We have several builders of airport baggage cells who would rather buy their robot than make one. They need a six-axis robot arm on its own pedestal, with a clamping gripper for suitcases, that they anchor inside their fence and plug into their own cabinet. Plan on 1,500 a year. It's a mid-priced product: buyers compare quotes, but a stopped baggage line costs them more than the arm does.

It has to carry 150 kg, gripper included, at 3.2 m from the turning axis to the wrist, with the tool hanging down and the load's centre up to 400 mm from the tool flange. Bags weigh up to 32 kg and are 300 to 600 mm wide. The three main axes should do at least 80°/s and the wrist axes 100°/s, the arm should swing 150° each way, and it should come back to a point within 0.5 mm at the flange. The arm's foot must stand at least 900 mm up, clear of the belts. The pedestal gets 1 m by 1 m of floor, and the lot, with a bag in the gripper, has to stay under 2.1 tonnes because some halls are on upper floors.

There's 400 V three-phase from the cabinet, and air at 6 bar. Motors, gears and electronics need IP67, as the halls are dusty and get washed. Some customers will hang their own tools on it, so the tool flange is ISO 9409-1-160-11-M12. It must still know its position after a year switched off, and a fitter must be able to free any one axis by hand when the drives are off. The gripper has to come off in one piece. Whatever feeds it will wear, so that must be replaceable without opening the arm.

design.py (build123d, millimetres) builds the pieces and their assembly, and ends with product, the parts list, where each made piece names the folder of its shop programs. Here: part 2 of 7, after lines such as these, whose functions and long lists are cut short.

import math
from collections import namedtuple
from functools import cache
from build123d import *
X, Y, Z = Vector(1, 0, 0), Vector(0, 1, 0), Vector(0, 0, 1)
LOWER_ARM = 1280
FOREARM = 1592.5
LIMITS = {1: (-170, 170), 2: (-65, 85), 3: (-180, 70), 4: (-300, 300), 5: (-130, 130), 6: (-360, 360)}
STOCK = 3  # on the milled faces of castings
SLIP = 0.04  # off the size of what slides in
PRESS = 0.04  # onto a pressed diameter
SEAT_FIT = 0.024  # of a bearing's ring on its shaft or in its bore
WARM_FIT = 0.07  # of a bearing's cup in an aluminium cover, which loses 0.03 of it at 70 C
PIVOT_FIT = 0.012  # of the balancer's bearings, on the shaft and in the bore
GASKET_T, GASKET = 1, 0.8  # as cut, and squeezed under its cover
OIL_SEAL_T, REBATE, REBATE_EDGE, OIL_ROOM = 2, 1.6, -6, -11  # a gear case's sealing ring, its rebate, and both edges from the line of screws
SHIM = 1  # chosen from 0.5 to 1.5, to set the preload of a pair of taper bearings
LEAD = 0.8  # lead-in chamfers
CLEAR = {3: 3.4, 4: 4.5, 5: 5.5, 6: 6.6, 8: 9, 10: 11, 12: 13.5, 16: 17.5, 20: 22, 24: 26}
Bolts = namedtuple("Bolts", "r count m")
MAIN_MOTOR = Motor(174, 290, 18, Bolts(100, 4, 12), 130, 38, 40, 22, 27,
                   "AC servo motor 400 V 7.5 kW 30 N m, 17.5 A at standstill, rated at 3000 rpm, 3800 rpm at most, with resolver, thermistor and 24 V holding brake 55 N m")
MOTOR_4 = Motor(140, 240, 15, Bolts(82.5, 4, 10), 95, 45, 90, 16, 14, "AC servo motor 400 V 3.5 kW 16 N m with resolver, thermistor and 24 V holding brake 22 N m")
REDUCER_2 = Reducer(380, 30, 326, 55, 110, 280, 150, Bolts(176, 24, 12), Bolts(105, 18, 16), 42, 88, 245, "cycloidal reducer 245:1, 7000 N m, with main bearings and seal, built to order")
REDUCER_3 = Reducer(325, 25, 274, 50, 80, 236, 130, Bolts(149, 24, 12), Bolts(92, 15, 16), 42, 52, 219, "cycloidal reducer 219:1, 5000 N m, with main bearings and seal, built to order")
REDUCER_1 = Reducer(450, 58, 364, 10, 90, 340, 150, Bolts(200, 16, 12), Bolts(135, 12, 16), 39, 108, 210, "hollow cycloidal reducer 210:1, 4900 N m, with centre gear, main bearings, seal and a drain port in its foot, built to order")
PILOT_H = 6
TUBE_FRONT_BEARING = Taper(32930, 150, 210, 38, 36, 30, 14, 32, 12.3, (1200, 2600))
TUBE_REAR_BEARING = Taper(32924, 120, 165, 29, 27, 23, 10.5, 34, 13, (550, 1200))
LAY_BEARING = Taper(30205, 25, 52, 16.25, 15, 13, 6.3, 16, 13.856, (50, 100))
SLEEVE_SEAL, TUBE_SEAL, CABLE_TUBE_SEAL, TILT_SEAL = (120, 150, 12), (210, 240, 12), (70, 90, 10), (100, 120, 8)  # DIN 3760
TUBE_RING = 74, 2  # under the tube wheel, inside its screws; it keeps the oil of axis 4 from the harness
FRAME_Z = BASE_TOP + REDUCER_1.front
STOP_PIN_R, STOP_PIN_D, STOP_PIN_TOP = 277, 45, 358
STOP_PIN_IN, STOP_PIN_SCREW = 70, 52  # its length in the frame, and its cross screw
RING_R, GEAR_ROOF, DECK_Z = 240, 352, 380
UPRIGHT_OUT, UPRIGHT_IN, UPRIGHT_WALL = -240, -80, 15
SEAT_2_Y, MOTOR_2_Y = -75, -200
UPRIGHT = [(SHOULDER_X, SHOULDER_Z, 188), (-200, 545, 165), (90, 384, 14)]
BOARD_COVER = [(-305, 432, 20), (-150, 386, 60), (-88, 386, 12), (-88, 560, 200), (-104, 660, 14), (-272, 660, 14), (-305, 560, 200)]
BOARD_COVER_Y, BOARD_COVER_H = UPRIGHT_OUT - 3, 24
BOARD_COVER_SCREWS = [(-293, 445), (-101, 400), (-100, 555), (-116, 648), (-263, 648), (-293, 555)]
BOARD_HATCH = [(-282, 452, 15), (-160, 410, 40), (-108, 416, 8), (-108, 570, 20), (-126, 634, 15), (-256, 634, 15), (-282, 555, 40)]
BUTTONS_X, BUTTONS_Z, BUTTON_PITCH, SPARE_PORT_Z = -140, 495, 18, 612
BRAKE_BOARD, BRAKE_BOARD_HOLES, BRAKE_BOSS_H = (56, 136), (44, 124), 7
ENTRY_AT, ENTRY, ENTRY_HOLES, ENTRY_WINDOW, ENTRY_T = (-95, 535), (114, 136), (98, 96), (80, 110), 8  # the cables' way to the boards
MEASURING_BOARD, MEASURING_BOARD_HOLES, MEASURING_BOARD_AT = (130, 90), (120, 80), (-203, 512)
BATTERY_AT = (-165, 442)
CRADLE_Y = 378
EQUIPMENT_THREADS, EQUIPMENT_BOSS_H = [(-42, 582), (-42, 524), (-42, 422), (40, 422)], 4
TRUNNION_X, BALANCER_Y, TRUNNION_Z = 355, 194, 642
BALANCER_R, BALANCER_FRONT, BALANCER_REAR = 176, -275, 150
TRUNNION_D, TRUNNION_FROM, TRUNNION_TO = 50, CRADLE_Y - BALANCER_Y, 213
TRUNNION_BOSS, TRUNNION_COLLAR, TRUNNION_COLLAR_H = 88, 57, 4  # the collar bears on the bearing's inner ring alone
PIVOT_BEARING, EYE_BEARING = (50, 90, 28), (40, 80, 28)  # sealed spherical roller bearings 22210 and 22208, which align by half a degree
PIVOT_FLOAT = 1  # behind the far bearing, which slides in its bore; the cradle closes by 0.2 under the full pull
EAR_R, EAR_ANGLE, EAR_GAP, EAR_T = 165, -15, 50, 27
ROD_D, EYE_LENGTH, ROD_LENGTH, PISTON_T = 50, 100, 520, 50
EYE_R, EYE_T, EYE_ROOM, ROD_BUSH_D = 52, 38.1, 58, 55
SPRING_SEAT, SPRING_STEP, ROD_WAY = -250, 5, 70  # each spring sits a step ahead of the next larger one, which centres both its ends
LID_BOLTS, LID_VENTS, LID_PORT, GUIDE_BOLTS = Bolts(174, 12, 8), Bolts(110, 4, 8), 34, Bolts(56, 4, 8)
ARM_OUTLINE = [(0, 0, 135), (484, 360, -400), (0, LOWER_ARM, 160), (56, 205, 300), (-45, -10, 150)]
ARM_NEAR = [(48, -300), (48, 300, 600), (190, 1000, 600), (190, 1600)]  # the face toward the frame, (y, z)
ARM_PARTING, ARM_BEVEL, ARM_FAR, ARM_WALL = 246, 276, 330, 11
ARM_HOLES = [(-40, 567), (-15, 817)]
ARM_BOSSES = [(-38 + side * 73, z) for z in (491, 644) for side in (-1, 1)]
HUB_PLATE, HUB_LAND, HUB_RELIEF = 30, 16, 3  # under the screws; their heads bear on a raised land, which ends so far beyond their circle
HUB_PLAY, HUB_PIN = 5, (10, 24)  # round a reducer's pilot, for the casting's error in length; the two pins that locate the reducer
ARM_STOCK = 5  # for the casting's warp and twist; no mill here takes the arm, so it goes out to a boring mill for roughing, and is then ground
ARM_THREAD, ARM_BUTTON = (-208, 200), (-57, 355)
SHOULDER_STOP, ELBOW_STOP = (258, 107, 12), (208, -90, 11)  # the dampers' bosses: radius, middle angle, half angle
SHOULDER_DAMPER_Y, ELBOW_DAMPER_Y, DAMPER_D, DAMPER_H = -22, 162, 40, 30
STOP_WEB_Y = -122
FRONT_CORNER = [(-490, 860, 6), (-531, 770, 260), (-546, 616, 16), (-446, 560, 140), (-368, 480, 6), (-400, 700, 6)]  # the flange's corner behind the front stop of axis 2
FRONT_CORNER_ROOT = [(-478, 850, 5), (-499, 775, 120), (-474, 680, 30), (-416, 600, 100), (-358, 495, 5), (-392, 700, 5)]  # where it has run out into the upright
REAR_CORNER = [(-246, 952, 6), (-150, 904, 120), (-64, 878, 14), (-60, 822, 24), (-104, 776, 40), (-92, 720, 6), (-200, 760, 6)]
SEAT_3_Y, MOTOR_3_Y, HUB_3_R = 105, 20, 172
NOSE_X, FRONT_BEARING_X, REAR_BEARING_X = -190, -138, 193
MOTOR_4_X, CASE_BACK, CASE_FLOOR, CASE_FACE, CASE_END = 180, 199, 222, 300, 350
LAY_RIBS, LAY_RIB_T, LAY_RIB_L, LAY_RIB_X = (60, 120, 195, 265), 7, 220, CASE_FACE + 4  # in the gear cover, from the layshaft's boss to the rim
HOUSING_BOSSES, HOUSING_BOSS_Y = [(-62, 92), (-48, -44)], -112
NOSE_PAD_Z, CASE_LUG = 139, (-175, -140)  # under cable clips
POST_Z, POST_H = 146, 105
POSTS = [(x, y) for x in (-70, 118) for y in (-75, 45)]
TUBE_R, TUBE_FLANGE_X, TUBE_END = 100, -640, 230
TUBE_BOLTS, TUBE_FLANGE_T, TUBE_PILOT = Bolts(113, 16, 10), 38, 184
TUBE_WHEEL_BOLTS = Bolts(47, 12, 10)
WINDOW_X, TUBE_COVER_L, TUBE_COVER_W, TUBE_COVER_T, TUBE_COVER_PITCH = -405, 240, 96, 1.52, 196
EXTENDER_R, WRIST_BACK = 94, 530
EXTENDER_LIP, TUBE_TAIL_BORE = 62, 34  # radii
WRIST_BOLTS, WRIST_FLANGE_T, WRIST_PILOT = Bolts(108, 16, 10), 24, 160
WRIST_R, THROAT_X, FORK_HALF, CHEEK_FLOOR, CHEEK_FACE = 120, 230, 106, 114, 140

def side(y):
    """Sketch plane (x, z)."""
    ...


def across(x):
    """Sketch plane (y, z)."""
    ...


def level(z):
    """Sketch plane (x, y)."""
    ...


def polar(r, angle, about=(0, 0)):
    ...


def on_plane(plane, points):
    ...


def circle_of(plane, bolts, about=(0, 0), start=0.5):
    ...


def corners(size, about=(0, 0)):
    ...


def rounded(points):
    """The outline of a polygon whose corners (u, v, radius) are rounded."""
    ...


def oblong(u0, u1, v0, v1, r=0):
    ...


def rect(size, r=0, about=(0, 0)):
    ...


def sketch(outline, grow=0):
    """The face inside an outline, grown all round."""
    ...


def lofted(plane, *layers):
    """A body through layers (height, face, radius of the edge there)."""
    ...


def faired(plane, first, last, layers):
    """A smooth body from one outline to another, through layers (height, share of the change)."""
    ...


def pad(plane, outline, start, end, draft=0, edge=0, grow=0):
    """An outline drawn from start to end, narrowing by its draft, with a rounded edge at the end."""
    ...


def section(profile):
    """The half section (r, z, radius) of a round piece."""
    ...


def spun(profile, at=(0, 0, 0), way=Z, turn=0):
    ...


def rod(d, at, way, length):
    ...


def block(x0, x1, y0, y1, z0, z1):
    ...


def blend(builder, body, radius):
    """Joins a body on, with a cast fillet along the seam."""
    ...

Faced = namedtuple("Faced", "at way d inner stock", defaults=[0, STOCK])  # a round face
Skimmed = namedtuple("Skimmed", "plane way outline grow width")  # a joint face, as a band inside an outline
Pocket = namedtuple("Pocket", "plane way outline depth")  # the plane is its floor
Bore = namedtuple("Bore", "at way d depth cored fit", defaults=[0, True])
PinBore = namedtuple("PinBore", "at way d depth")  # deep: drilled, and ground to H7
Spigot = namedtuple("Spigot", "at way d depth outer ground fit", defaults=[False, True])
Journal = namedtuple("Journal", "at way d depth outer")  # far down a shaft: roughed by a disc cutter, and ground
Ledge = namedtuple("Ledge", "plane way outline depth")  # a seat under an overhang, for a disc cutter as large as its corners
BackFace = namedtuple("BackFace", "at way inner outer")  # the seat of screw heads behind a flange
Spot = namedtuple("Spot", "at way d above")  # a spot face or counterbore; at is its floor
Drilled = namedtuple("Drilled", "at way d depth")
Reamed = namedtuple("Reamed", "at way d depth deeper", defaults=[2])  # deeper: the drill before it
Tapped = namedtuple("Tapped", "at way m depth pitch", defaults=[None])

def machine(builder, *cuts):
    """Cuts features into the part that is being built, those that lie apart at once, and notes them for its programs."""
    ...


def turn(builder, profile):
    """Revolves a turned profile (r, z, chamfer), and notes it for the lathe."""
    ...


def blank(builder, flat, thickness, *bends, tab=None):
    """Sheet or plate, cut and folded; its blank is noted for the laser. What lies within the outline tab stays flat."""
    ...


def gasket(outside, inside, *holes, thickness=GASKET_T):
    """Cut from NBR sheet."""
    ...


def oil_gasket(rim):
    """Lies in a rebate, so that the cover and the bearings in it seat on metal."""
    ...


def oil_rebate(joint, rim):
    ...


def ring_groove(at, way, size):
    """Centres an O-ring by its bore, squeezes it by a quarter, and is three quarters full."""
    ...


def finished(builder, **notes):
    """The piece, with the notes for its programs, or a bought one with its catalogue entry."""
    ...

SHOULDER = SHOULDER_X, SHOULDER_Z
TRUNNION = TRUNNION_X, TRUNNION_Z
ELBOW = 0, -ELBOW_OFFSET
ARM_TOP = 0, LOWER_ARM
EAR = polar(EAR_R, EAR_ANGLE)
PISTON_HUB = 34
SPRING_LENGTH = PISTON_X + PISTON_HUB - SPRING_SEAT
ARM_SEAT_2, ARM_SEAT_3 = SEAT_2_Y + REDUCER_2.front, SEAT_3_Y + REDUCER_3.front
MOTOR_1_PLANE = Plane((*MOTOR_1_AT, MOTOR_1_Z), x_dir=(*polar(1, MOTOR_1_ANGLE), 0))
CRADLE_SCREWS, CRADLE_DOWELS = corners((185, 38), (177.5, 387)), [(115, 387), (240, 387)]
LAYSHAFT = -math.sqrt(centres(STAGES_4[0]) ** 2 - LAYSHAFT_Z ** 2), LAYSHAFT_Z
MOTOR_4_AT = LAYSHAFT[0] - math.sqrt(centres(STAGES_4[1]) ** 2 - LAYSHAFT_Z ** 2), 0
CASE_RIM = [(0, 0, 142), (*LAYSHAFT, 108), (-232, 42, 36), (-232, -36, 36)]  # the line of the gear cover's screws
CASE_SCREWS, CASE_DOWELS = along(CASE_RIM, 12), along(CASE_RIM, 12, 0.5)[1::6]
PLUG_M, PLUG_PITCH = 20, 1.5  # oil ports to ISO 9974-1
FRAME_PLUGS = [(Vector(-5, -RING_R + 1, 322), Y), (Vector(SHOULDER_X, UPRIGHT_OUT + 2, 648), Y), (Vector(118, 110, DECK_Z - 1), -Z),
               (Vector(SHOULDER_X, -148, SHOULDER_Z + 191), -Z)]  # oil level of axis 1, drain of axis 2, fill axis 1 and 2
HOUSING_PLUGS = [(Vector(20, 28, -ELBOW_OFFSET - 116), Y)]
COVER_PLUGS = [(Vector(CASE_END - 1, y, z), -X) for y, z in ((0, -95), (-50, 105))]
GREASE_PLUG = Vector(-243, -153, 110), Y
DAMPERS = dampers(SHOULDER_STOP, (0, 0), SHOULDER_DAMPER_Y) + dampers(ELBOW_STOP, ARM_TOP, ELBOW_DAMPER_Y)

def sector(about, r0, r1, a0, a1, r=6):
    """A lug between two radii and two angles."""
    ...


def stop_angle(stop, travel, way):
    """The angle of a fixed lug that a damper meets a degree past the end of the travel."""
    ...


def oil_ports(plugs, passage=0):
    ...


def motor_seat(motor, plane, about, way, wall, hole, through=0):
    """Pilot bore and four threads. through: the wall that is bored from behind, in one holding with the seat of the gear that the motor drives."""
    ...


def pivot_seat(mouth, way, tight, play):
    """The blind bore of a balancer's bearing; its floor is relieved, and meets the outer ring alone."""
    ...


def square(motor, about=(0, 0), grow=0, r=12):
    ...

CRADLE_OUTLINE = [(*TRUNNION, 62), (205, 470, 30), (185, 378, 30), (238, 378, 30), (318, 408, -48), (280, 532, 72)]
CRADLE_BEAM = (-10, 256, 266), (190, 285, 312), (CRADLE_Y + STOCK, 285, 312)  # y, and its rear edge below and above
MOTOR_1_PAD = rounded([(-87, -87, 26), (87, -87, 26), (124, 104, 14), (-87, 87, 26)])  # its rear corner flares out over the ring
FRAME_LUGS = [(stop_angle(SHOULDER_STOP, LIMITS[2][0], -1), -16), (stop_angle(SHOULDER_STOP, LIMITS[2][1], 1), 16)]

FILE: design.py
@cache
def frame_skin():
    with BuildPart() as upright:
        add(lofted(side, (UPRIGHT_IN, sketch(UPRIGHT, 9), 5), (UPRIGHT_OUT, sketch(UPRIGHT), 7)))
        add(lofted(side, (UPRIGHT_IN - 1, sketch(rounded(FRONT_CORNER))), (-104, sketch(rounded(FRONT_CORNER), -1)), (-215, sketch(rounded(FRONT_CORNER_ROOT)))))
        add(pad(side, rounded(REAR_CORNER), UPRIGHT_IN - 1, STOP_WEB_Y, edge=5))
        recess = [(*SHOULDER, 166), (-444, 692, 20), (-176, 692, 20)]
        add(pad(side, recess, UPRIGHT_OUT - 1, MOTOR_2_Y + 4, 8, 10), mode=Mode.SUBTRACT)
        add(pad(side, rounded([(-449, 648, 12), (-335, 490, 12), (-335, 648, 26)]), UPRIGHT_OUT - 1, UPRIGHT_OUT + 34, 8, 5), mode=Mode.SUBTRACT)
        add(pad(side, square(MAIN_MOTOR, SHOULDER, 4), MOTOR_2_Y + 5, MOTOR_2_Y - STOCK, 5))
        add([pad(side, [(*polar(134, a, SHOULDER), 16)], MOTOR_2_Y + 5, MOTOR_2_Y - STOCK, 8) for a in (96, 144)])
        add(pad(side, rounded(BOARD_COVER), UPRIGHT_OUT + 6, BOARD_COVER_Y - STOCK))
        add(pad(level, rounded([(6, -60, 20), (6, -150, 30), (105, -226, 30), (200, -226, 20), (200, -60, 20)]), DECK_Z - 20, 760), mode=Mode.SUBTRACT)  # room for motor 1
    with BuildPart() as frame:
        revolve(section([(0, FRAME_Z - STOCK), (221, FRAME_Z - STOCK), (222, FRAME_Z + 3), (RING_R, FRAME_Z + 3, 5), (RING_R, 350, 40), (RING_R + 8, DECK_Z, 6), (0, DECK_Z)]), Axis.Z)
        blend(frame, upright.part, 6)
        add(spun([(0, UPRIGHT_IN - 10), (192, UPRIGHT_IN - 10), (191, SEAT_2_Y + STOCK), (0, SEAT_2_Y + STOCK)], side(0).from_local_coords(SHOULDER), Y))
        add(MOTOR_1_PLANE * lofted(level, (-70, sketch(oblong(-70, 58, -66, 66, 12))), (-12, sketch(MOTOR_1_PAD, 1)), (STOCK, sketch(MOTOR_1_PAD))))
        # the front wall sweeps up from the ring to the hub, and carries the stop pin
        add(lofted(level, (345, sketch([(-195, -100, 24), (-160, 140, 18), (-205, 10, 30)])), (420, sketch([(-290, -130, 24), (-215, 85, 16), (-275, -5, 28)])),
                   (625, sketch([(-415, -160, 22), (-400, -100, 15), (-414, -112, 20)]))))
        add(pad(level, [(-STOP_PIN_R, 0, 40), (-215, 0, 48)], STOP_PIN_TOP - STOCK, STOP_PIN_TOP + STOP_PIN_IN + 14, 2, 8))
        add([pad(side, [(*at, 15)], UPRIGHT_OUT + 2, UPRIGHT_OUT - EQUIPMENT_BOSS_H, 10, 2) for at in EQUIPMENT_THREADS])
        for angle, width in FRAME_LUGS:  # stops of axis 2, behind the corners of the flange
            stop = rounded([(*polar(r, angle + part * width, SHOULDER), bend) for r, part, bend in ((208, 0.01, 5), (267, 0.01, 8), (264, 0.45, 10), (208, 1.35, 5))])
            add(pad(side, stop, UPRIGHT_IN - 5, -4, edge=3))
        blend(frame, pad(side, sector(SHOULDER, 180, 238, 80, 118, 10), UPRIGHT_IN - 2, -108, edge=4), 8)  # carries the zero mark of axis 2
        # the cradle reaches under the balancer as a closed box beam on a haunch, and its near arm rises to the trunnion
        add(lofted(side, *[(y, sketch(rounded([(150, 345, 10), (low, 345, 20), (high, 428, 12), (150, 428, 20)]))) for y, low, high in CRADLE_BEAM]))
        add(pad(side, oblong(62, 175, 345, 428, 20), CRADLE_Y - 58, CRADLE_Y + STOCK))
        add(pad(level, rounded([(-30, 215), (60, 240, 80), (85, 330), (165, 330), (165, 150)]), 345, DECK_Z - 3))
        add(lofted(level, (305, sketch(rounded([(55, 205, 10), (165, 170, 10), (232, 0, 10)]))), (346, sketch(rounded([(85, 322, 10), (282, 345, 10), (250, -25, 10)])))))
        add(lofted(side, (2 * BALANCER_Y - CRADLE_Y - 2, sketch(CRADLE_OUTLINE, 2), 3), (-34, sketch(CRADLE_OUTLINE), 12)))
        add(rod(112, side(0).from_local_coords(TRUNNION), Y, 2 * BALANCER_Y - CRADLE_Y + STOCK))
        add([MOTOR_1_PLANE * pad(level, square(MAIN_MOTOR, grow=16, r=42), STOCK, 330), rod(398, side(SEAT_2_Y + STOCK).from_local_coords(SHOULDER), Y, 100)], mode=Mode.SUBTRACT)
    return frame.part


@cache
def frame_room():
    hub = side(0).from_local_coords(SHOULDER)
    with BuildPart() as room:
        add(pad(side, rounded([(-310, 450, 20), (-215, 398, 40), (-12, 398, 15), (-12, 575, 30), (-110, 745, 15), (-310, 745, 15)]), UPRIGHT_OUT + UPRIGHT_WALL, UPRIGHT_IN - UPRIGHT_WALL, edge=8))
        add(pad(side, rounded([(-440, 650, 12), (-300, 450, 12), (-270, 650, 12)]), UPRIGHT_OUT + 48, UPRIGHT_IN - UPRIGHT_WALL - 2))
        add(spun([(0, -260), (128, -260), (128, -200), (170, -190), (172, -135), (195, -125), (195, -60), (0, -60)], hub, Y), mode=Mode.SUBTRACT)
        add(pad(side, [(*SHOULDER, 180), (-444, 692, 34), (-176, 692, 34)], -260, MOTOR_2_Y + 20), mode=Mode.SUBTRACT)
        add(rod(44, FRAME_PLUGS[1][0], Y, 70), mode=Mode.SUBTRACT)
        add(pad(side, rounded(BOARD_HATCH), UPRIGHT_OUT - 40, UPRIGHT_OUT + 20))
        add(pad(side, rect(ENTRY_WINDOW, 30, ENTRY_AT), UPRIGHT_IN - 30, UPRIGHT_IN + 12))
        add(spun([(0, -260), (45, -260), (45, -168), (150, -168, 8), (159, -140), (159, -30), (0, -30)], hub, Y))  # oil room of reducer 2
        revolve(section([(0, 250), (178, 250), (178, 336, 4), (218, 336, 8), (218, GEAR_ROOF + 4, 8), (176, GEAR_ROOF + 4), (172, GEAR_ROOF), (90, GEAR_ROOF), (88, GEAR_ROOF - 2 - STOCK), (63, GEAR_ROOF - 2 - STOCK), (63, 400), (0, 400)]), Axis.Z)  # gear room of axis 1
        add([rod(22, (-STOP_PIN_R - 34, 0, STOP_PIN_TOP + STOP_PIN_SCREW), -X, 12), pad(level, [(-206, 0, 26)], 345, 414, 2, 12), pad(side, rounded([(-40, 400, 8), (56, 400, 8), (-40, 580, 8)]), UPRIGHT_OUT + UPRIGHT_WALL, -198)])
        add([pad(side, [(*at, 15)], UPRIGHT_OUT, UPRIGHT_OUT + UPRIGHT_WALL + 12, 5) for at in EQUIPMENT_THREADS], mode=Mode.SUBTRACT)  # keep these threads blind
        add([lofted(side, *[(y, sketch(rounded([(176, 370, 14), (x, 370, 14), (x + 12, 406, 10), (176, 406, 14)]))) for y, x in ((22, 236), (190, 270), (CRADLE_Y - 52, 270))]), rod(30, (200, CRADLE_Y - 60, 388), Y, 100),
             rod(30, (225, 50, 388), X, 110)])  # the core of the cradle's beam, and its two prints
    return room.part


def make_frame():
    hub, pin = side(SEAT_2_Y).from_local_coords(SHOULDER), Vector(-STOP_PIN_R, 0, STOP_PIN_TOP)
    pivot = side(2 * BALANCER_Y - CRADLE_Y).from_local_coords(TRUNNION)
    with BuildPart() as frame:
        add(frame_skin())
        add(frame_room(), mode=Mode.SUBTRACT)
        machine(frame,  # from below: reducer 1, its seal, the stop pin
                Faced([Z * FRAME_Z], Z, 448, 348), Bore([Z * FRAME_Z], Z, REDUCER_1.body, REDUCER_1.spigot + 1, 356),
                Tapped(circle_of(level(FRAME_Z), REDUCER_1.bolts), Z, 12, 26),
                Faced([Z * (GEAR_ROOF - 2)], Z, 200, 100), Bore([Z * (GEAR_ROOF - 2)], Z, SLEEVE_SEAL[1], SLEEVE_SEAL[2], 126),
                Faced([pin], Z, 56), Bore([pin], Z, STOP_PIN_D, STOP_PIN_IN + 2))
        machine(frame,  # from above: motor 1
                Pocket(MOTOR_1_PLANE, -Z, square(MAIN_MOTOR, grow=1), STOCK + 1),
                Bore([MOTOR_1_PLANE.origin], -Z, 46, 78, fit=False), *motor_seat(MAIN_MOTOR, MOTOR_1_PLANE, (0, 0), -Z, 21, 46),
                Drilled([pin + (-34, 0, STOP_PIN_SCREW)], X, CLEAR[10], 20))
        machine(frame,  # from the arm's side: reducer 2, the balancer's pivot and cradle arm
                Faced([hub], -Y, 386, 300), Bore([hub], -Y, REDUCER_2.body, REDUCER_2.spigot + 2, 318),
                Tapped(circle_of(side(SEAT_2_Y), REDUCER_2.bolts, SHOULDER), -Y, 12, 24),
                Faced([pivot], -Y, 120), *pivot_seat(pivot, -Y, PIVOT_FIT, 0),
                Skimmed(side(CRADLE_Y), -Y, oblong(58, 315, 340, 432, 10), 2, 50),
                Tapped(on_plane(side(CRADLE_Y), CRADLE_SCREWS), -Y, 20, 36), Reamed(on_plane(side(CRADLE_Y), CRADLE_DOWELS), -Y, 16, 22),
                Tapped(on_plane(side(UPRIGHT_IN), corners(ENTRY_HOLES, ENTRY_AT)), -Y, 5, 10))
        machine(frame,  # from the motor's side: motor 2, the board cover, the boards, threads for equipment
                Pocket(side(MOTOR_2_Y), Y, square(MAIN_MOTOR, SHOULDER, 5), STOCK + 1),
                *motor_seat(MAIN_MOTOR, side(MOTOR_2_Y), SHOULDER, Y, 21, 90, through=32),
                Skimmed(side(BOARD_COVER_Y), Y, rounded(BOARD_COVER), 2, 40), Tapped(on_plane(side(BOARD_COVER_Y), BOARD_COVER_SCREWS), Y, 6, 12),
                Tapped(on_plane(side(UPRIGHT_OUT - EQUIPMENT_BOSS_H), EQUIPMENT_THREADS), Y, 10, 18),
                Tapped(on_plane(side(MOTOR_2_Y - STOCK), [polar(134, a, SHOULDER) for a in (96, 144)]), Y, 8, 14),
                Drilled(on_plane(side(-108), [polar(210, 105, SHOULDER)]), Y, 14, 28), Drilled(on_plane(side(STOP_WEB_Y), [polar(228, 16, SHOULDER)]), Y, 14, 20),
                Tapped(on_plane(side(UPRIGHT_IN - UPRIGHT_WALL), corners(MEASURING_BOARD_HOLES, MEASURING_BOARD_AT)), Y, 3, 8),
                Tapped(on_plane(side(UPRIGHT_IN - UPRIGHT_WALL), corners((70, 0), BATTERY_AT)[:2]), Y, 4, 9),
                *oil_ports(FRAME_PLUGS[:2], 74), *oil_ports(FRAME_PLUGS[2:], 42), Tapped(on_plane(level(DECK_Z), clamp_screws(DECK_CLAMP, 90)), -Z, 8, 13), *clip_holes("frame"))
    return finished(frame)


CRADLE_FOOT, CRADLE_RELIEF, CRADLE_SEAT = [(85, 406, 22), (85, 368, 22), (268, 372, 26), (282, 410, 18)], 4, 28


def cradle_arm_skin():
    with BuildPart() as arm:
        add(pad(side, [CRADLE_OUTLINE[0], *CRADLE_FOOT[:3]], CRADLE_Y + CRADLE_RELIEF, CRADLE_Y + 42, 3, 10, grow=2))
        add([pad(side, outline, CRADLE_Y + CRADLE_RELIEF, CRADLE_Y - STOCK, 3) for outline in (CRADLE_FOOT, [(*TRUNNION, 56)])])
    return arm.part


HOSE_BRACKET_SCREWS = [(290, 520), (310, 570)]


def make_cradle_arm():
    """Bolted on, so that the balancer can be laid in."""
    pivot = side(CRADLE_Y).from_local_coords(TRUNNION)
    with BuildPart() as arm:
        add(cradle_arm_skin())
        machine(arm, Drilled(on_plane(side(CRADLE_Y), CRADLE_SCREWS), Y, CLEAR[20], 44),
                Skimmed(side(CRADLE_Y), Y, CRADLE_FOOT, 2, 50), Faced([pivot], Y, 120), *pivot_seat(pivot, Y, 0, PIVOT_FLOAT),
                Reamed(on_plane(side(CRADLE_Y), CRADLE_DOWELS), Y, 16, 20),
                Spot(on_plane(side(CRADLE_Y + CRADLE_SEAT), CRADLE_SCREWS), -Y, 33, 15),
                Tapped(on_plane(side(CRADLE_Y + 42), HOSE_BRACKET_SCREWS), -Y, 12, 22))
    return finished(arm)


BUTTON_SLOT, BOARD_COVER_TOP = [(BUTTONS_X, BUTTONS_Z + way * 2.6 * BUTTON_PITCH, 14) for way in (-1, 1)], BOARD_COVER_Y - BOARD_COVER_H
BOARD_COVER_INSIDE, BRAKE_BOSSES = BOARD_COVER_TOP + 6, corners(BRAKE_BOARD_HOLES, (BUTTONS_X, BUTTONS_Z))
SPARE_PORT = Vector(BUTTONS_X, BOARD_COVER_TOP + 1, SPARE_PORT_Z)


def board_cover_skin():
    with BuildPart() as cover:
        add(pad(side, rounded(BOARD_COVER), BOARD_COVER_Y + STOCK, BOARD_COVER_TOP, 5, 7))
        add(pad(side, BUTTON_SLOT, BOARD_COVER_TOP + 1, BOARD_COVER_TOP - 4, 8, 2, grow=7))  # guards the brake buttons
    return cover.part


def board_cover_room():
    with BuildPart() as room:
        add(pad(side, rounded([(-280, 452, 15), (-160, 408, 40), (-106, 418, 6), (-106, 570, 20), (-126, 636, 15), (-254, 636, 15), (-280, 555, 40)]), BOARD_COVER_Y + STOCK, BOARD_COVER_INSIDE, 3, 3))
        add([pad(side, [(*at, 5)], BOARD_COVER_INSIDE, BOARD_COVER_INSIDE + BRAKE_BOSS_H + 2, 12) for at in BRAKE_BOSSES], mode=Mode.SUBTRACT)
        add(pad(side, [(BUTTONS_X, SPARE_PORT_Z, 16)], BOARD_COVER_INSIDE, BOARD_COVER_TOP + 15, 5), mode=Mode.SUBTRACT)
        add(pad(side, BUTTON_SLOT, BOARD_COVER_TOP + 7, BOARD_COVER_TOP - 5, 3))
    return room.part


def make_board_cover():
    bosses = on_plane(side(BOARD_COVER_INSIDE + BRAKE_BOSS_H), BRAKE_BOSSES)
    with BuildPart() as cover:
        add(board_cover_skin())
        add(board_cover_room(), mode=Mode.SUBTRACT)
        machine(cover, Skimmed(side(BOARD_COVER_Y), -Y, rounded(BOARD_COVER), 2, 40),
                Drilled(on_plane(side(BOARD_COVER_Y), BOARD_COVER_SCREWS), -Y, CLEAR[6], BOARD_COVER_H + 1),
                Spot(on_plane(side(BOARD_COVER_Y - 16), BOARD_COVER_SCREWS), Y, 11, 9),
                Spot(bosses, -Y, 11, 3), Tapped(bosses, -Y, 3, 7.5),
                Spot([SPARE_PORT], Y, 28, 3), Tapped([SPARE_PORT], Y, PLUG_M, 18, PLUG_PITCH))
    return finished(cover)


def make_board_gasket():
    return gasket(sketch(rounded(BOARD_COVER)), sketch(rounded(BOARD_HATCH)), (CLEAR[6], BOARD_COVER_SCREWS))


def make_button_membrane():
    """Closes the slot from inside; the brake buttons are pressed through it."""
    with BuildPart() as membrane:
        blank(membrane, sketch(BUTTON_SLOT, 6), GASKET_T)
    return finished(membrane)


# ================================================================ Balancer, about its trunnions
@cache
def balancer_housing_skin():
    r, shoulder, boss = BALANCER_R, TRUNNION_FROM + STOCK, TRUNNION_FROM - TRUNNION_COLLAR_H + STOCK
    with BuildPart() as housing:
        add(spun([(0, BALANCER_FRONT - 8 - STOCK), (72, BALANCER_FRONT - 8 - STOCK), (76, BALANCER_FRONT - 3), (120, BALANCER_FRONT - 2), (124, BALANCER_FRONT + 1), (r, BALANCER_FRONT + 4, 24),
                  (r, BALANCER_REAR - 42, 12), (r + 10, BALANCER_REAR - 32, 5), (r + 10, BALANCER_REAR + STOCK), (0, BALANCER_REAR + STOCK)], way=X, turn=-90))
        for way in (Y, -Y):
            blend(housing, spun([(0, 150), (52, 150), (TRUNNION_BOSS / 2, boss), (32, boss), (31.5, shoulder), (28, shoulder), (28, TRUNNION_TO + STOCK), (0, TRUNNION_TO + STOCK)], way=way), 3)
        add(pad(side, [(GREASE_PLUG[0].X, GREASE_PLUG[0].Z, 19)], -110, GREASE_PLUG[0].Y - 2, 3))
    return housing.part


def spring_steps(seat, inner, middle):
    """The steps between the three springs' seats, from the axis outward."""
    return [(inner, seat - 2 * SPRING_STEP), (inner + 1, seat - SPRING_STEP), (middle, seat - SPRING_STEP), (middle + 1, seat)]


def balancer_housing_room():
    floor = [(ROD_WAY / 2, SPRING_SEAT), (67, SPRING_SEAT), (69, SPRING_SEAT - 2 * SPRING_STEP), *spring_steps(SPRING_SEAT, 91.5, 121.5), (157.5, SPRING_SEAT), (159, SPRING_SEAT + 10), (BALANCER_R - 12, SPRING_SEAT + 14)]
    return spun([(0, BALANCER_FRONT - 60), (ROD_WAY / 2, BALANCER_FRONT - 60), *floor, (BALANCER_R - 12, BALANCER_REAR - 30), (BALANCER_R - 16, BALANCER_REAR - 20),
                 (BALANCER_R - 16, BALANCER_REAR + 60), (0, BALANCER_REAR + 60)], way=X)


def make_balancer_housing():
    nose, mouth = X * (BALANCER_FRONT - 8), X * BALANCER_REAR
    with BuildPart() as housing:
        add(balancer_housing_skin())
        add(balancer_housing_room(), mode=Mode.SUBTRACT)
        machine(housing, Faced([mouth], -X, 400, 300), Bore([mouth], -X, 326, 8, 320), Tapped(circle_of(across(mouth.X), LID_BOLTS), -X, 8, 17),
                Faced([nose], X, 160, 60), Bore([nose], X, 76, 35, ROD_WAY), Tapped(circle_of(across(nose.X), GUIDE_BOLTS), X, 8, 17), *oil_ports([GREASE_PLUG]))
        for way in (Y, -Y):
            machine(housing, Faced([way * TRUNNION_TO], -way, 70), Spigot([way * TRUNNION_TO], -way, TRUNNION_D + PIVOT_FIT, TRUNNION_TO - TRUNNION_FROM, 70),
                    Spigot([way * TRUNNION_FROM], -way, TRUNNION_COLLAR, TRUNNION_COLLAR_H, TRUNNION_BOSS + 8, fit=False))
    return finished(housing)


def balancer_lid_skin():
    return spun([(0, 19), (17, 19, 2), (19, 26, 2), (40, 26, 20), (70, 14, 20), (150, 8, 5), (152, -5 - STOCK), (166, -5 - STOCK), (166.5, -STOCK), (BALANCER_R + 10, -STOCK), (BALANCER_R + 9, 16, 5), (160, 17), (74, 23, 20), (43, 35, 20), (0, 35)])


def make_balancer_lid():
    with BuildPart() as lid:
        add(balancer_lid_skin())
        machine(lid, Spot([Z * LID_PORT], -Z, 28, 3), Tapped([Z * LID_PORT], -Z, PLUG_M, 19, PLUG_PITCH),  # for the press tool that holds the piston while the eye pin is drawn
                Drilled(circle_of(level(16), LID_BOLTS), -Z, CLEAR[8], 21), Drilled(circle_of(level(21), LID_VENTS), -Z, 6.8, 12),  # vents
                Faced([Z * -5], Z, 370, 270), Spigot([Z * -5], Z, 325.7, 5, 380), Spot(circle_of(level(12), LID_BOLTS), -Z, 14, 6))
    return finished(lid)


def piston_skin():
    return spun([(0, -STOCK), (40, -STOCK), (42, 12, 6), (67, 12, 3), (69.5, PISTON_HUB - 2 * SPRING_STEP), *spring_steps(PISTON_HUB, 92.5, 123.5), (157, PISTON_HUB), (156, PISTON_T - 6, 4), (45, PISTON_T), (44, PISTON_T + STOCK), (0, PISTON_T + STOCK)])


def make_piston():
    with BuildPart() as piston:
        add(piston_skin())
        machine(piston, Drilled(circle_of(level(12), Bolts(56, 4, 6)), Z, 6.8, 40),  # let the air pass
                Faced([Z * 0], Z, 90), Spot([Z * (PISTON_T + STOCK + 1)], Z, 25, PISTON_T + STOCK + 1), Faced([Z * PISTON_T], -Z, 96))
    return finished(piston)


def make_piston_rod():
    with BuildPart() as bar:
        Cylinder(ROD_D / 2, ROD_LENGTH, align=(Align.CENTER, Align.CENTER, Align.MIN))
        machine(bar, Tapped([Z * 0], Z, 24, 46), Tapped([Z * ROD_LENGTH], -Z, 24, 46))
    return finished(bar)


def make_rod_eye():
    """Stands between the lower arm's ears, where the trunnions' bearings place it. Its own bearing is pressed against a shoulder, and lies between two spacers that are ground to suit."""
    _, outside, wide = EYE_BEARING
    with BuildPart() as eye:
        blank(eye, sketch([(0, 0, EYE_R), (58, -45, -20), (EYE_LENGTH + STOCK, -25, 0), (EYE_LENGTH + STOCK, 25, 0), (58, 45, -20)]), EYE_T)
        end = Vector(EYE_LENGTH, 0, EYE_T / 2)
        machine(eye, Bore([Z * EYE_T], -Z, outside - 8, EYE_T + 0.5, fit=False), Bore([Z * EYE_T], -Z, outside - PIVOT_FIT, (EYE_T + wide) / 2, outside - 8), Faced([end], -X, 72), Tapped([end], -X, 24, 40))
    return finished(eye)


def make_rod_guide():
    """Carries the two bushes in which the rod slides."""
    with BuildPart() as guide:
        turn(guide, [(ROD_BUSH_D / 2, -12, LEAD), (68, -12, 2), (68, 0, 0.5), (38 - SLIP / 2, 0), (38 - SLIP / 2, 33), (35, 36), (35, 120, 1), (ROD_BUSH_D / 2, 120, LEAD)])
        machine(guide, Drilled(circle_of(level(-12), GUIDE_BOLTS), Z, CLEAR[8], 13))
    return finished(guide)


EAR_HALF = EAR_GAP / 2 + EAR_T
EYE_SPACER = 40.2, 48, (EAR_GAP - EYE_BEARING[2]) / 2  # backs the inner ring against an ear while the pin is pressed in


def make_eye_pin():
    r = (EYE_BEARING[0] + PIVOT_FIT) / 2
    with BuildPart() as pin:
        turn(pin, [(0, -EAR_HALF), (r, -EAR_HALF, 2), (r, EAR_HALF), (38, EAR_HALF, 0.5), (38, EAR_HALF + 8, 1), (0, EAR_HALF + 8)])
        machine(pin, Drilled(circle_of(level(EAR_HALF + 8), Bolts(30, 2, 6)), -Z, CLEAR[6], 9))
    return finished(pin)


SPRINGS = {"outer": (30, 312, 4.5, 535), "middle": (25, 240, 5.8, 500), "inner": (19, 180, 8.2, 510)}
SPRING_BAR = "EN 10089 60SiCrV7, peeled, quenched and tempered to 1750 MPa"


def coil(wire, outside, *_, length=SPRING_LENGTH):
    with BuildPart() as spring:
        with BuildSketch():
            Circle(outside / 2)
            Circle(outside / 2 - wire, mode=Mode.SUBTRACT)
        extrude(amount=length)
    return finished(spring)


def make_outer_spring():
    return coil(*SPRINGS["outer"])


def make_middle_spring():
    """Wound left-handed, so that its coils can't run into its neighbours'."""
    return coil(*SPRINGS["middle"])


def make_inner_spring():
    return coil(*SPRINGS["inner"])


# ================================================================ Lower arm, about axis 2
ARM_HUBS = (REDUCER_2, ARM_SEAT_2, (0, 0)), (REDUCER_3, ARM_SEAT_3, ARM_TOP)
STOP_LAND, STOP_LAND_Y = rounded([(*polar(r, a), bend) for r, a, bend in ((236, 90, 18), (318, 92, 18), (326, 107, 250), (318, 122, 18), (236, 124, 18))]), 34  # under the dampers' block


def hub_pins(reducer, plane, about=(0, 0)):
    """Two places between a reducer's output screws, nearly opposite."""
    count = reducer.out_bolts.count
    return on_plane(plane, [polar(reducer.output / 2 - 11, way * 360 / count * round(count / 4), about) for way in (1, -1)])


def near_y(z):
    """The lower arm's face toward the frame."""
    (y0, z0, _), (y1, z1, _) = ARM_NEAR[1:3]
    return y0 + (y1 - y0) * min(max((z - z0) / (z1 - z0), 0), 1)


def arm_body(wall):
    """The arm's outside, or the room within a wall: drafted both ways from the parting, and bevelled toward the far side."""
    with BuildPart() as arm:
        add(lofted(side, (30, sketch(ARM_OUTLINE, -wall - 7)), (ARM_PARTING, sketch(ARM_OUTLINE, -wall)),
                   (ARM_BEVEL - wall / 3, sketch(ARM_OUTLINE, -wall - 1), 30 - wall), (ARM_FAR - wall, sketch(ARM_OUTLINE, -wall / 2 - 45), 22 - wall)))
        before = pad(across, rounded([(y + wall, *rest) for y, *rest in ARM_NEAR] + [(0, 1600), (0, -300)]), -400, 400)
        add(before, mode=Mode.SUBTRACT)
        fillet(arm.edges(Select.NEW), 24 - wall)
    return arm.part


@cache
def lower_arm_skin():
    with BuildPart() as arm:
        add(arm_body(0))
        blend(arm, spun([(0, ARM_SEAT_2 - ARM_STOCK), (142, ARM_SEAT_2 - ARM_STOCK), (143, ARM_SEAT_2 + 4), (160, ARM_SEAT_2 + 5, 5), (161, 68, 10), (115, 100), (0, 100)], way=Y, turn=-90), 8)
        add(spun([(0, ARM_SEAT_3 - ARM_STOCK), (120, ARM_SEAT_3 - ARM_STOCK), (123, ARM_SEAT_3 + 10), (0, ARM_SEAT_3 + 10)], Z * LOWER_ARM, Y))
        ear = [(*EAR, 44), (*polar(95, EAR_ANGLE + 50), 28), (*polar(95, EAR_ANGLE - 32), 28)]
        blend(arm, [pad(side, ear, BALANCER_Y + way * EAR_GAP / 2, BALANCER_Y + way * (EAR_HALF - 2), 3, 5) for way in (-1, 1)], 6)
        for outline in (rect((94, 94), 14, EAR), oblong(92, 135, -68, -20, 8)):  # room for the pin's head, open to the hub
            add(pad(side, outline, ARM_FAR, BALANCER_Y + EAR_HALF - 1, 1), mode=Mode.SUBTRACT)
        add(pad(side, [(*EAR, 39)], BALANCER_Y + EAR_HALF - 8, BALANCER_Y + EAR_HALF + ARM_STOCK, 3))
        add(pad(side, [(*ARM_THREAD, 16)], near_y(ARM_THREAD[1]) + 14, near_y(ARM_THREAD[1]) - 4, 6, 2))
        for (r, middle, half), about, y, root in ((SHOULDER_STOP, (0, 0), SHOULDER_DAMPER_Y, 60), (ELBOW_STOP, ARM_TOP, ELBOW_DAMPER_Y, 195)):
            add(pad(side, sector(about, r - 28, r + 32, middle - half, middle + half), root, y - 23, edge=4))
        add(pad(side, STOP_LAND, 60, STOP_LAND_Y, 10, 4))
        blend(arm, [pad(side, [(x, z, 17)], near_y(z) + 6, near_y(z) - 9, 10, 3) for x, z in ARM_BOSSES], 4)
        add(pad(side, [(*ARM_BUTTON, 17)], near_y(ARM_BUTTON[1]) + 6, near_y(ARM_BUTTON[1]) - 5, 10, 1.5))
    return arm.part

@cache
def lower_arm_room():
    mouth = [(0, 0, 122), (-58, 150, 78)]
    with BuildPart() as room:
        add(arm_body(ARM_WALL))
        add([block(-300, 300, 0, ARM_SEAT_2 + HUB_PLATE - HUB_RELIEF, -300, 150), block(-300, 300, 0, ARM_SEAT_3 + HUB_PLATE - HUB_RELIEF, LOWER_ARM - 135, 1600)], mode=Mode.SUBTRACT)
        add(pad(side, [(*EAR, EYE_ROOM + 9)], BALANCER_Y - EAR_HALF - 12, BALANCER_Y + EAR_GAP / 2 + 12, edge=6), mode=Mode.SUBTRACT)
        add(pad(side, mouth, ARM_PARTING + 6, ARM_FAR + 40))  # both hubs are open to the far side
        add(rod(216, (0, ARM_PARTING, LOWER_ARM), Y, ARM_FAR + 40 - ARM_PARTING))
        add(spun([(0, -HUB_RELIEF), (138, -HUB_RELIEF, 2), (138, 7, 4), (120, 27), (0, 27)], Y * (ARM_SEAT_2 + HUB_PLATE), Y))
        r, middle, half = SHOULDER_STOP  # its block is cored out, but for the dampers' threads
        add([pad(side, [(*polar(r, middle + way * share * half), 17) for way in (-1, 1)], 80, SHOULDER_DAMPER_Y + left, 1, 10) for share, left in ((0.45, 12), (0.06, -10))])
        add(pad(side, STOP_LAND, 68, STOP_LAND_Y + ARM_WALL + 3, 10, 3, grow=-13))
        add([pad(side, [(x, z, 13)], near_y(z) + ARM_WALL + 8, near_y(z) + 3, 12, 3) for x, z in ARM_BOSSES])  # dimples keep the wall even
        for reducer, y, about in ARM_HUBS:
            add(rod(2 * (reducer.out_bolts.r + HUB_LAND), side(y).from_local_coords(about), Y, HUB_PLATE + ARM_STOCK), mode=Mode.SUBTRACT)
            add(rod(reducer.pilot + 2 * HUB_PLAY, side(y - 35).from_local_coords(about), Y, 100))
        add([rod(32, at, Y, ARM_PARTING - at.Y + 10) for at in circle_of(side(ARM_SEAT_2 + HUB_PLATE + 10), REDUCER_2.out_bolts) if math.dist((at.X, at.Z), EAR) < EYE_ROOM + 27])  # their way past the ear
        add([pad(side, [(x, z - 12, 34), (x, z + 12, 34)], near_y(z) + 40, near_y(z) - 45) for x, z in ARM_HOLES])
        add(rod(2 * EYE_ROOM, side(BALANCER_Y - EAR_GAP / 2).from_local_coords(EAR), Y, EAR_GAP))  # room for the rod's eye
    return room.part


def make_lower_arm():
    # No mill here can bore its pilots. Pins locate both reducers; their holes and the ear's bore come from the solid, in one jig
    ear = side(BALANCER_Y + EAR_HALF)
    with BuildPart() as arm:
        add(lower_arm_skin())
        add(lower_arm_room(), mode=Mode.SUBTRACT)
        for reducer, y, about in ARM_HUBS:
            centre = side(y).from_local_coords(about)
            machine(arm, Faced([centre], Y, reducer.output + 12, reducer.pilot - 20, ARM_STOCK), Reamed(hub_pins(reducer, side(y), about), Y, HUB_PIN[0], HUB_PIN[1] / 2, 0),
                    Drilled(circle_of(side(y), reducer.out_bolts, about), Y, CLEAR[16], HUB_PLATE + 4), Faced([centre + Y * HUB_PLATE], -Y, 2 * (reducer.out_bolts.r + HUB_LAND + 1), 0, ARM_STOCK))
        machine(arm, Faced(on_plane(ear, [EAR]), -Y, 82, 0, ARM_STOCK), PinBore(on_plane(ear, [EAR]), -Y, EYE_BEARING[0], 2 * EAR_HALF + 1),
                Tapped(circle_of(ear, Bolts(30, 2, 6), EAR), -Y, 6, 14),
                Tapped(on_plane(side(near_y(ARM_THREAD[1]) - 4), [ARM_THREAD]), Y, 12, 20), *[Tapped([at], -way, 8, 24) for at, way in DAMPERS], *clip_holes("lower arm"),
                Tapped([(place * Pos(*p)).position for place in HUB_BRACKETS for p in HUB_BRACKET_SCREWS], -Y, 6, 14), Tapped(on_plane(side(ARM_FAR), [p for at in ARM_CLAMPS for p in clamp_screws(at, 90)]), -Y, 8, 14))
    return finished(arm)


# ================================================================ Arm housing
# The hub sweeps out to the front stop and back to the gear case: its outline at the joint and at the motor, about axis 3
HUB = [(0, 0, HUB_3_R), (90, 20, 110), (226, 125, 20), (-136, 135, 14), (-205, 135, -45), (-186, 42, 36), (-222, 16, 14), (-236, -78, -68)]
HUB_CREST = [(0, 0, 134), (50, 15, 92), (150, 125, 16), (-100, 135, 12), (-165, 110, -45), (-130, 38, 24), (-146, 20, 12), (-191, -40, -60)]
HUB_SHOULDER = (SEAT_3_Y - 3, 0), (76, 0.06), (54, 0.28), (37, 0.62), (MOTOR_3_Y + 6, 1)
ZERO_LUG = [(-30, -150, 8), (32, -170, 50), (56, -216, 12), (92, -202, 12), (90, -146, 50), (130, -90, 8), (30, -110, 8)]
HOUSING_LUGS = [(stop_angle(ELBOW_STOP, -LIMITS[3][1], -1), -11), (stop_angle(ELBOW_STOP, -LIMITS[3][0], 1), 11)]


@cache
def arm_housing_skin():
    hub = side(0).from_local_coords(ELBOW)
    with BuildPart() as housing:
        add(pad(across, rounded([(-108, -106, 95), (104, -106, 60), (104, 138, 50), (-108, 138, 50)]), CASE_BACK + 6, -128, edge=14))
        blend(housing, spun([(0, NOSE_X - STOCK), (130, NOSE_X - STOCK), (132, NOSE_X + 12, 10), (132, -128, 14), (96, -90), (0, -90)], way=X, turn=90), 12)
        add(Pos(hub) * faired(side, HUB, HUB_CREST, HUB_SHOULDER))
        add(spun([(0, SEAT_3_Y - 4), (163, SEAT_3_Y - 4), (162, SEAT_3_Y + STOCK), (0, SEAT_3_Y + STOCK)], hub, Y, 90))
        add([spun([(0, 110), (98, 110), (148, CASE_BACK + 8), (0, CASE_BACK + 8)], way=X, turn=90), pad(across, CASE_RIM, CASE_FACE + STOCK, CASE_BACK, 1, 14, grow=11)])
        add(lofted(across, (110, sketch([(-70, 90, 30)])), (CASE_BACK + 8, sketch([(*LAYSHAFT, 108)]))))  # the gear case's shoulder runs out into the barrel
        add(pad(across, square(MOTOR_4, MOTOR_4_AT, 14), 120, MOTOR_4_X + 4), mode=Mode.SUBTRACT)
        add(pad(across, square(MOTOR_4, MOTOR_4_AT, 2, 16), CASE_BACK + 16, MOTOR_4_X - STOCK))
        add(pad(side, square(MAIN_MOTOR, ELBOW, 2), MOTOR_3_Y + 10, MOTOR_3_Y - STOCK))
        for angle, width in HOUSING_LUGS:  # stops of axis 3, each on a root that spreads into the web
            add(lofted(side, (92, sketch(sector(ELBOW, 174, 226, angle, angle + 2.2 * width))), (176, sketch(sector(ELBOW, 184, 224, angle, angle + 0.7 * width)), 4)))
        add(Pos(hub) * pad(side, rounded(ZERO_LUG), 99, 62, 2, 5))  # carries the zero mark of axis 3
        blend(housing, [pad(level, [(*p, 20)], 110, POST_Z + STOCK, 3) for p in POSTS], 6)
        add([pad(level, oblong(-180, -136, -36, -4, 6), 118, NOSE_PAD_Z, 3, 2), pad(level, [(275, CASE_LUG[0] + v, 14) for v in (-14, 0)], -90, CASE_LUG[1], 3, 3)])
        add([pad(side, [(*at, 15)], -92, HOUSING_BOSS_Y, 6, 2) for at in HOUSING_BOSSES])
        add(pad(side, [(-120, 196, 16), (-132, 96, 8), (-102, 112, 8)], -64, -80, 3, 3))  # keeps the cables off the hose plate's post
    return housing.part


@cache
def arm_housing_room():
    with BuildPart() as room:
        add(pad(across, rounded([(-95, -93, 82), (0, -93, 40), (91, -12, 40), (91, 116, 38), (-95, 116, 38)]), -112, 172))
        add(spun([(0, NOSE_X - 50), (101, NOSE_X - 50), (101, FRONT_BEARING_X - STOCK), (93, FRONT_BEARING_X - STOCK), (88, -122), (70, -105), (70, 160), (74, 175), (74, REAR_BEARING_X + STOCK), (79, REAR_BEARING_X + STOCK), (79, 240), (0, 240)], way=X))
        add(pad(across, CASE_RIM, CASE_FACE + 40, CASE_FLOOR, edge=3, grow=OIL_ROOM))
        add(rod(60, across(MOTOR_4_X - 40).from_local_coords(MOTOR_4_AT), X, 95))
        add(lofted(across, (140, sketch([(-64, 86, 20)])), (196, sketch([(-90, 118, 24)]), 8)))  # hollows the gear case's shoulder
        add(spun([(0, -20), (45, -20), (45, 52), (133, 52), (133, 150), (0, 150)], side(0).from_local_coords(ELBOW), Y))
    return room.part


def make_arm_housing():
    hub, floor = side(SEAT_3_Y).from_local_coords(ELBOW), across(CASE_FLOOR)
    with BuildPart() as housing:
        add(arm_housing_skin())
        add(arm_housing_room(), mode=Mode.SUBTRACT)
        machine(housing,  # axis 3
                Bore([hub + Y * 12], -Y, REDUCER_3.flange + 5, 12, 266, False), Bore([hub], -Y, REDUCER_3.body, REDUCER_3.spigot + 1, 266),
                Tapped(circle_of(side(SEAT_3_Y), REDUCER_3.bolts, ELBOW), -Y, 12, 23),
                Pocket(side(MOTOR_3_Y), Y, square(MAIN_MOTOR, ELBOW, 3), STOCK + 1), *motor_seat(MAIN_MOTOR, side(MOTOR_3_Y), ELBOW, Y, 21, 90, through=32), *oil_ports(HOUSING_PLUGS, 28))
        machine(housing,  # axis 4
                Faced([X * NOSE_X], X, 280, 180), Bore([X * NOSE_X], X, TUBE_SEAL[1], TUBE_SEAL[2], 202), Bore([X * (NOSE_X + TUBE_SEAL[2])], X, TUBE_SEAL[0] + 8, 8, 202, False),
                Bore([X * (NOSE_X + 20)], X, TUBE_FRONT_BEARING.od - PRESS, FRONT_BEARING_X - NOSE_X - 20, 186),
                Ledge(across(MOTOR_4_X), X, square(MOTOR_4, MOTOR_4_AT, 12, 46), STOCK + 1),
                Skimmed(across(CASE_FACE), -X, CASE_RIM, 13, 30), oil_rebate(across(CASE_FACE), CASE_RIM),
                *motor_seat(MOTOR_4, across(MOTOR_4_X), MOTOR_4_AT, X, 17, 60, through=CASE_FLOOR - MOTOR_4_X), Bore([floor.origin], -X, TUBE_REAR_BEARING.od - PRESS, CASE_FLOOR - REAR_BEARING_X, 148),
                Bore(on_plane(floor, [LAYSHAFT]), -X, LAY_BEARING.od - SEAT_FIT, LAY_BEARING.wide), Bore(on_plane(floor.offset(-LAY_BEARING.wide), [LAYSHAFT]), -X, 44, 1, fit=False),
                Tapped(on_plane(across(CASE_FACE), CASE_SCREWS), -X, 8, 18), Reamed(on_plane(across(CASE_FACE), CASE_DOWELS), -X, 8, 12))
        machine(housing, Spot(on_plane(level(POST_Z), POSTS), -Z, 42, 4), Tapped(on_plane(level(POST_Z), POSTS), -Z, 10, 20), *clip_holes("arm housing"),
                Tapped(on_plane(side(HOUSING_BOSS_Y), HOUSING_BOSSES), Y, 8, 10))
    return finished(housing)


def scallops(plane, rim, screws, r, top, floor):
    """Recesses down a cover's side, to the seats of its screws."""
    outside = sketch(rim, 20).outer_wire()
    return [pad(plane, [(*at, r), (*tuple(outside.closest_points(at)[0])[:2], r + 3)], floor, top, -1.5) for at in screws]


def gear_cover_skin():
    with BuildPart() as cover:
        add(pad(across, CASE_RIM, CASE_FACE - STOCK, CASE_END, 4, 16, grow=11))
        add(scallops(across, CASE_RIM, CASE_SCREWS, 7.6, CASE_END + 1, CASE_FACE + 18), mode=Mode.SUBTRACT)
    return cover.part


def gear_cover_room():
    with BuildPart() as room:
        add(pad(across, CASE_RIM, CASE_FACE - STOCK, CASE_END - 8, 4, 8, grow=OIL_ROOM))
        add([pad(across, [(*LAYSHAFT, 37)], CASE_END, CASE_FACE - STOCK, 1.5), pad(across, [(0, 0, 58)], CASE_END, CASE_END - 20, 5)], mode=Mode.SUBTRACT)
        add([pad(across, [(at.Y, at.Z, 20)], CASE_END, CASE_END - 18, 5) for at, _ in COVER_PLUGS], mode=Mode.SUBTRACT)
        add([pad(across, [(*LAYSHAFT, LAY_RIB_T / 2), (*polar(LAY_RIB_L, a, LAYSHAFT), LAY_RIB_T / 2)], CASE_END, LAY_RIB_X, 1.5) for a in LAY_RIBS], mode=Mode.SUBTRACT)  # the pattern maker fillets their roots
        add([pad(across, [(0, 0, 39)], CASE_FACE, CASE_END + 1, 2), pad(across, [(*LAYSHAFT, 22.5)], CASE_FACE - STOCK, CASE_END - 8, 1.5, 5)])
    return room.part


def make_gear_cover():
    joint = across(CASE_FACE)
    with BuildPart() as cover:
        add(gear_cover_skin())
        add(gear_cover_room(), mode=Mode.SUBTRACT)
        machine(cover, Skimmed(joint, X, CASE_RIM, 13, 30), Faced(on_plane(joint, [LAYSHAFT]), X, 88), Bore(on_plane(joint, [LAYSHAFT]), X, LAY_BEARING.od - WARM_FIT, LAY_END + LAY_BEARING.wide + SHIM - CASE_FACE, 42),
                Drilled(on_plane(joint, CASE_SCREWS), X, CLEAR[8], 22), Reamed(on_plane(joint, CASE_DOWELS), X, 8, 10),
                Spot(on_plane(joint.offset(16), CASE_SCREWS), -X, 15, 3), Bore([X * CASE_END], -X, CABLE_TUBE_SEAL[1], CABLE_TUBE_SEAL[2] + 2, 74),
                *oil_ports(COVER_PLUGS))
    return finished(cover)


def make_gear_gasket():
    return oil_gasket(CASE_RIM)


# ================================================================ Forearm
TUBE_SHOULDER = FRONT_BEARING_X - TUBE_FRONT_BEARING.wide
TUBE_COVER_SCREWS = [Vector(WINDOW_X + way * TUBE_COVER_PITCH / 2, -TUBE_R, 0) for way in (-1, 1)]


def tube_shaft_skin():
    x, back = TUBE_FLANGE_X, TUBE_FLANGE_X + TUBE_FLANGE_T
    return spun([(0, x - STOCK), (125, x - STOCK), (125, back + 2), (TUBE_R, back + STOCK, 2), (TUBE_R, -275, 100), (106, -225, 30), (121, -208, 4), (121, NOSE_X - 2), (108, NOSE_X - 1), (108, TUBE_SHOULDER - 5), (102, TUBE_SHOULDER + 2),
                 (78, TUBE_SHOULDER + STOCK), (78, FRONT_BEARING_X - 2), (72, FRONT_BEARING_X + 4), (60, -110, 30), (60, 165), (62.5, 180), (62.5, TUBE_END + STOCK), (0, TUBE_END + STOCK)], way=X, turn=90)


def tube_shaft_room():
    with BuildPart() as room:
        add(spun([(0, TUBE_FLANGE_X - 60), (88, TUBE_FLANGE_X - 60), (88, -215, 20), (74, -192), (62, -172, 20), (61, -140), (47, -110), (47, 160, 20), (TUBE_TAIL_BORE, 190, 20), (TUBE_TAIL_BORE, TUBE_END + 60), (0, TUBE_END + 60)], way=X, turn=90))
        add(pad(side, [(WINDOW_X - 48, 0, 32), (WINDOW_X + 48, 0, 32)], -60, -TUBE_R - 40))  # hand hole
    return room.part


def make_tube_shaft():
    front, end = X * TUBE_FLANGE_X, X * TUBE_END
    with BuildPart() as tube:
        add(tube_shaft_skin())
        add(tube_shaft_room(), mode=Mode.SUBTRACT)
        machine(tube, Faced([front], X, 265, 165), Bore([front], X, TUBE_PILOT, PILOT_H + 2, 176), Drilled(circle_of(across(front.X), TUBE_BOLTS), X, CLEAR[10], TUBE_FLANGE_T + 4),
                Reamed([front + Z * TUBE_BOLTS.r], X, 8, 10), BackFace([front + X * TUBE_FLANGE_T], X, 2 * TUBE_R + 6, 252),
                Faced([end], -X, 150, 50), Spigot([end], -X, TUBE_REAR_BEARING.bore + SEAT_FIT, 66, 130, ground=True), Tapped(circle_of(across(TUBE_END), TUBE_WHEEL_BOLTS), -X, 10, 23),
                ring_groove(end, -X, TUBE_RING),
                Journal([X * (FRONT_BEARING_X + 2)], -X, TUBE_FRONT_BEARING.bore + SEAT_FIT, TUBE_FRONT_BEARING.wide + 2, 212),
                Journal([X * TUBE_SHOULDER], -X, TUBE_SEAL[0], TUBE_SHOULDER - NOSE_X + 4, 246), Tapped(TUBE_COVER_SCREWS, Y, 6, 15))
    return finished(tube)


def make_tube_cover():
    """Rolled to the tube, over its hand hole."""
    l, spread = TUBE_COVER_L / 2, 1.04 * math.tan(TUBE_COVER_W / 2 / TUBE_R)
    outlines = [(z, sketch(rounded([(-l - 4, 0, 12), (42 - l, -z * spread), (l - 42, -z * spread), (l + 4, 0, 12), (l - 42, z * spread), (42 - l, z * spread)]))) for z in (TUBE_R - 15, TUBE_R + 5)]
    with BuildPart() as cover:
        with BuildSketch(Plane.YZ):
            Circle(TUBE_R + TUBE_COVER_T)
            Circle(TUBE_R, mode=Mode.SUBTRACT)
            Polygon((0, 0), *[polar(2 * TUBE_R, 90 + way * math.degrees(TUBE_COVER_W / 2 / TUBE_R)) for way in (-1, 1)], align=None, mode=Mode.INTERSECT)
        extrude(amount=l, both=True)
        add(lofted(level, *outlines), mode=Mode.INTERSECT)
        with Locations(*[(way * TUBE_COVER_PITCH / 2, 0, TUBE_R) for way in (-1, 1)]):
            Hole(CLEAR[6] / 2)
    return finished(cover)


EXTENDER_FRONT = WRIST_BACK - FOREARM


def extender_skin():
    a, b = EXTENDER_FRONT, TUBE_FLANGE_X
    return spun([(0, a - PILOT_H - STOCK), (83, a - PILOT_H - STOCK), (83, a - STOCK), (WRIST_R, a - 2), (WRIST_R, a + WRIST_FLANGE_T + 2), (EXTENDER_R, a + WRIST_FLANGE_T + STOCK, 2), (EXTENDER_R, b - 58, 12),
                 (125, b - 46, 8), (125, b + 2), (95, b + STOCK), (95, b + PILOT_H + STOCK), (0, b + PILOT_H + STOCK)], way=X, turn=90)


def extender_room():
    a, b = EXTENDER_FRONT, TUBE_FLANGE_X
    return spun([(0, a - 60), (72, a - 60), (72, a - 2), (EXTENDER_LIP, a + 2), (EXTENDER_LIP, a + 16, 6), (84, a + 45, 20), (84, b - 50, 20), (80, b - 30, 20), (80, b + 60), (0, b + 60)], way=X, turn=90)
